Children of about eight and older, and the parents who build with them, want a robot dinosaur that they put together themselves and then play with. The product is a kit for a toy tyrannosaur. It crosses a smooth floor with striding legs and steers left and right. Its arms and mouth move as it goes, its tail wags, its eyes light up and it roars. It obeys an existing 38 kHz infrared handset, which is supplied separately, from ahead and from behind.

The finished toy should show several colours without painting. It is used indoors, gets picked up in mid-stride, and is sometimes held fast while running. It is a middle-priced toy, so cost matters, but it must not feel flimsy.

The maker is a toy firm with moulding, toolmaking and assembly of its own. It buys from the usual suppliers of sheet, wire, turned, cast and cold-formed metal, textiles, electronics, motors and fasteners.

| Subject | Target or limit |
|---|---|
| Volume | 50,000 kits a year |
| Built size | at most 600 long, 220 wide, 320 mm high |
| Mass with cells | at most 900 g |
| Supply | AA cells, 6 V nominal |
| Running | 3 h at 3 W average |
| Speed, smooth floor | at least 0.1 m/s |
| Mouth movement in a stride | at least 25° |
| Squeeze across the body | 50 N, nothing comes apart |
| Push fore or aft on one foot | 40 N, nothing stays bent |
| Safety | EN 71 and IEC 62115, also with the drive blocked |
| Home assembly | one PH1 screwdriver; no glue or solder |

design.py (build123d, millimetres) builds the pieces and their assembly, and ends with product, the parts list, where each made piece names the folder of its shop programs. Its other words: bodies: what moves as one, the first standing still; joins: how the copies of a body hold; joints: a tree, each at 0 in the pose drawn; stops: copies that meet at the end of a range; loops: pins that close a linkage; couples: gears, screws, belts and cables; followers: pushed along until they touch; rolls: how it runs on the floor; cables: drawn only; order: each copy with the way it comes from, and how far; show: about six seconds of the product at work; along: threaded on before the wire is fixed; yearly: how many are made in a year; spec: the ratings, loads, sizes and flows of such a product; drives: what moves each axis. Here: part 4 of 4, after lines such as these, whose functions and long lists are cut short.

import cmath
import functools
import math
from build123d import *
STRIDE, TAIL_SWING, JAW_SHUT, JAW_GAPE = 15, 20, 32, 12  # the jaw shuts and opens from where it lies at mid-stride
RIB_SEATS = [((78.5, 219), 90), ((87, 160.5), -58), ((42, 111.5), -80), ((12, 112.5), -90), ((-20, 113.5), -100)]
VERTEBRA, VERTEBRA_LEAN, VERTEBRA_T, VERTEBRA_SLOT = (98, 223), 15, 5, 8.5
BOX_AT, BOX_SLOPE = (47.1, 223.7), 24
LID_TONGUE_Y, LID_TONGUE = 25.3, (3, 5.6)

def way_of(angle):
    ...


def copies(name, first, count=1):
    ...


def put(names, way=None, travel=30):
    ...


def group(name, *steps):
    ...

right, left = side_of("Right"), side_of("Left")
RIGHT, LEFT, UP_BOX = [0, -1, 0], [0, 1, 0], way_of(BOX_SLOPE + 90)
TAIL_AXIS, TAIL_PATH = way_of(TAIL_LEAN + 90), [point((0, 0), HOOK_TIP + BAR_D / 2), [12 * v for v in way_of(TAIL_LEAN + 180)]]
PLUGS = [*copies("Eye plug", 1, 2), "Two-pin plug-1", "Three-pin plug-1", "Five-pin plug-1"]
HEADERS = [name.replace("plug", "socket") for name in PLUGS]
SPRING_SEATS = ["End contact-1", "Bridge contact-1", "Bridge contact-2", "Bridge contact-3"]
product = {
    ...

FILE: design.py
    "order": [*right["leg"], *left["leg"], *right["flank"], *left["flank"],
              group("axle", put("Axle pivot-1"), put("Body axle-1", LEFT, 65)),
              group("sensor", put("Sensor housing front-1"), put("Sensor board-1", [-1, 0, 0], 10), put("Sensor housing rear-1", [-1, 0, 0], 10)),
              group("right head", *right["head"], put("@sensor", LEFT)), group("left head", *left["head"]),
              group("tail tip", put("Tail tip-1"), put("Right tip armour-1", RIGHT, 12), put("Left tip armour-1", LEFT, 12)),
              group("tail", put("Tail centre-1"), put("Right tail armour-1", RIGHT, 12), put("Left tail armour-1", LEFT, 12), {"put": ["@tail tip"], "path": TAIL_PATH}),
              *(group(f"contact {k + 1}", put(plate), put(f"Contact spring-{k + 1}", LEFT if k % 2 == 0 else RIGHT, 8)) for k, plate in enumerate(SPRING_SEATS)),
              group("board", put("Main board-1"), put(HEADERS, UP_BOX, 10)),
              group("control box", put("Battery base-1"), put("Lid insert-1", UP_BOX), *(put(f"@contact {k + 1}", UP_BOX) for k in range(4)), put("End contact-2", UP_BOX), put("Speaker-1", UP_BOX), put(["Power switch-1", "Power switch slider-1"], UP_BOX), put("@board", UP_BOX), put("Control cover-1", UP_BOX),
                    put([*copies("Short screw", 5, 2), "Long screw-9"], UP_BOX), *(put(name, UP_BOX) for name in copies("Cell", 1, 4)),
                    {"put": ["Battery lid-1"], "path": [[v * (LID_TONGUE[0] + 0.3) for v in way_of(BOX_SLOPE + 180)], [v * 20 for v in UP_BOX]]}, put("Lid screw-1", UP_BOX)),
              put("Body centre-1"), put("@axle", LEFT, 70), put("Axle cap-1", LEFT, 65), put("Large lever-1", LEFT, 20), put("Small connector-1", LEFT, 45), put("Neck vertebra-1", way_of(90 + VERTEBRA_LEAN), 45),
              put("@right flank", RIGHT, 60), put("@left flank", LEFT, 60), *(put(f"Rib-{k + 1}", way_of(turn)) for k, (_, turn) in enumerate(RIB_SEATS)),
              put("@right leg module", RIGHT, 60), put("@left leg module", LEFT, 60), put("Jaw-1", [1, 0, 0], 40), put("@right head", RIGHT, 45), put("@left head", LEFT, 45), {"put": ["@tail"], "path": TAIL_PATH},
              put("@control box", UP_BOX, 45), put(PLUGS, way_of(BOX_SLOPE), 10)],
    "show": [{"light": True, "seconds": 0.3},
             *({"move": {"roll": 45 * (k + 1), "right hip": way * STRIDE, "tail root": way * 16, "tail middle": way * 18}, "seconds": 0.9} for k, way in enumerate((1, -1, 1, -1))),
             {"move": {"roll": 210, "right hip": 0, "tail root": 0, "tail middle": 0}, "seconds": 0.6}, {"move": {"roll": 420}, "seconds": 1.5}],
    "spec": {"size": [530, None, 280], "grams": 750, "volts": 6, "watts": 3, "run_hours": 3},
}
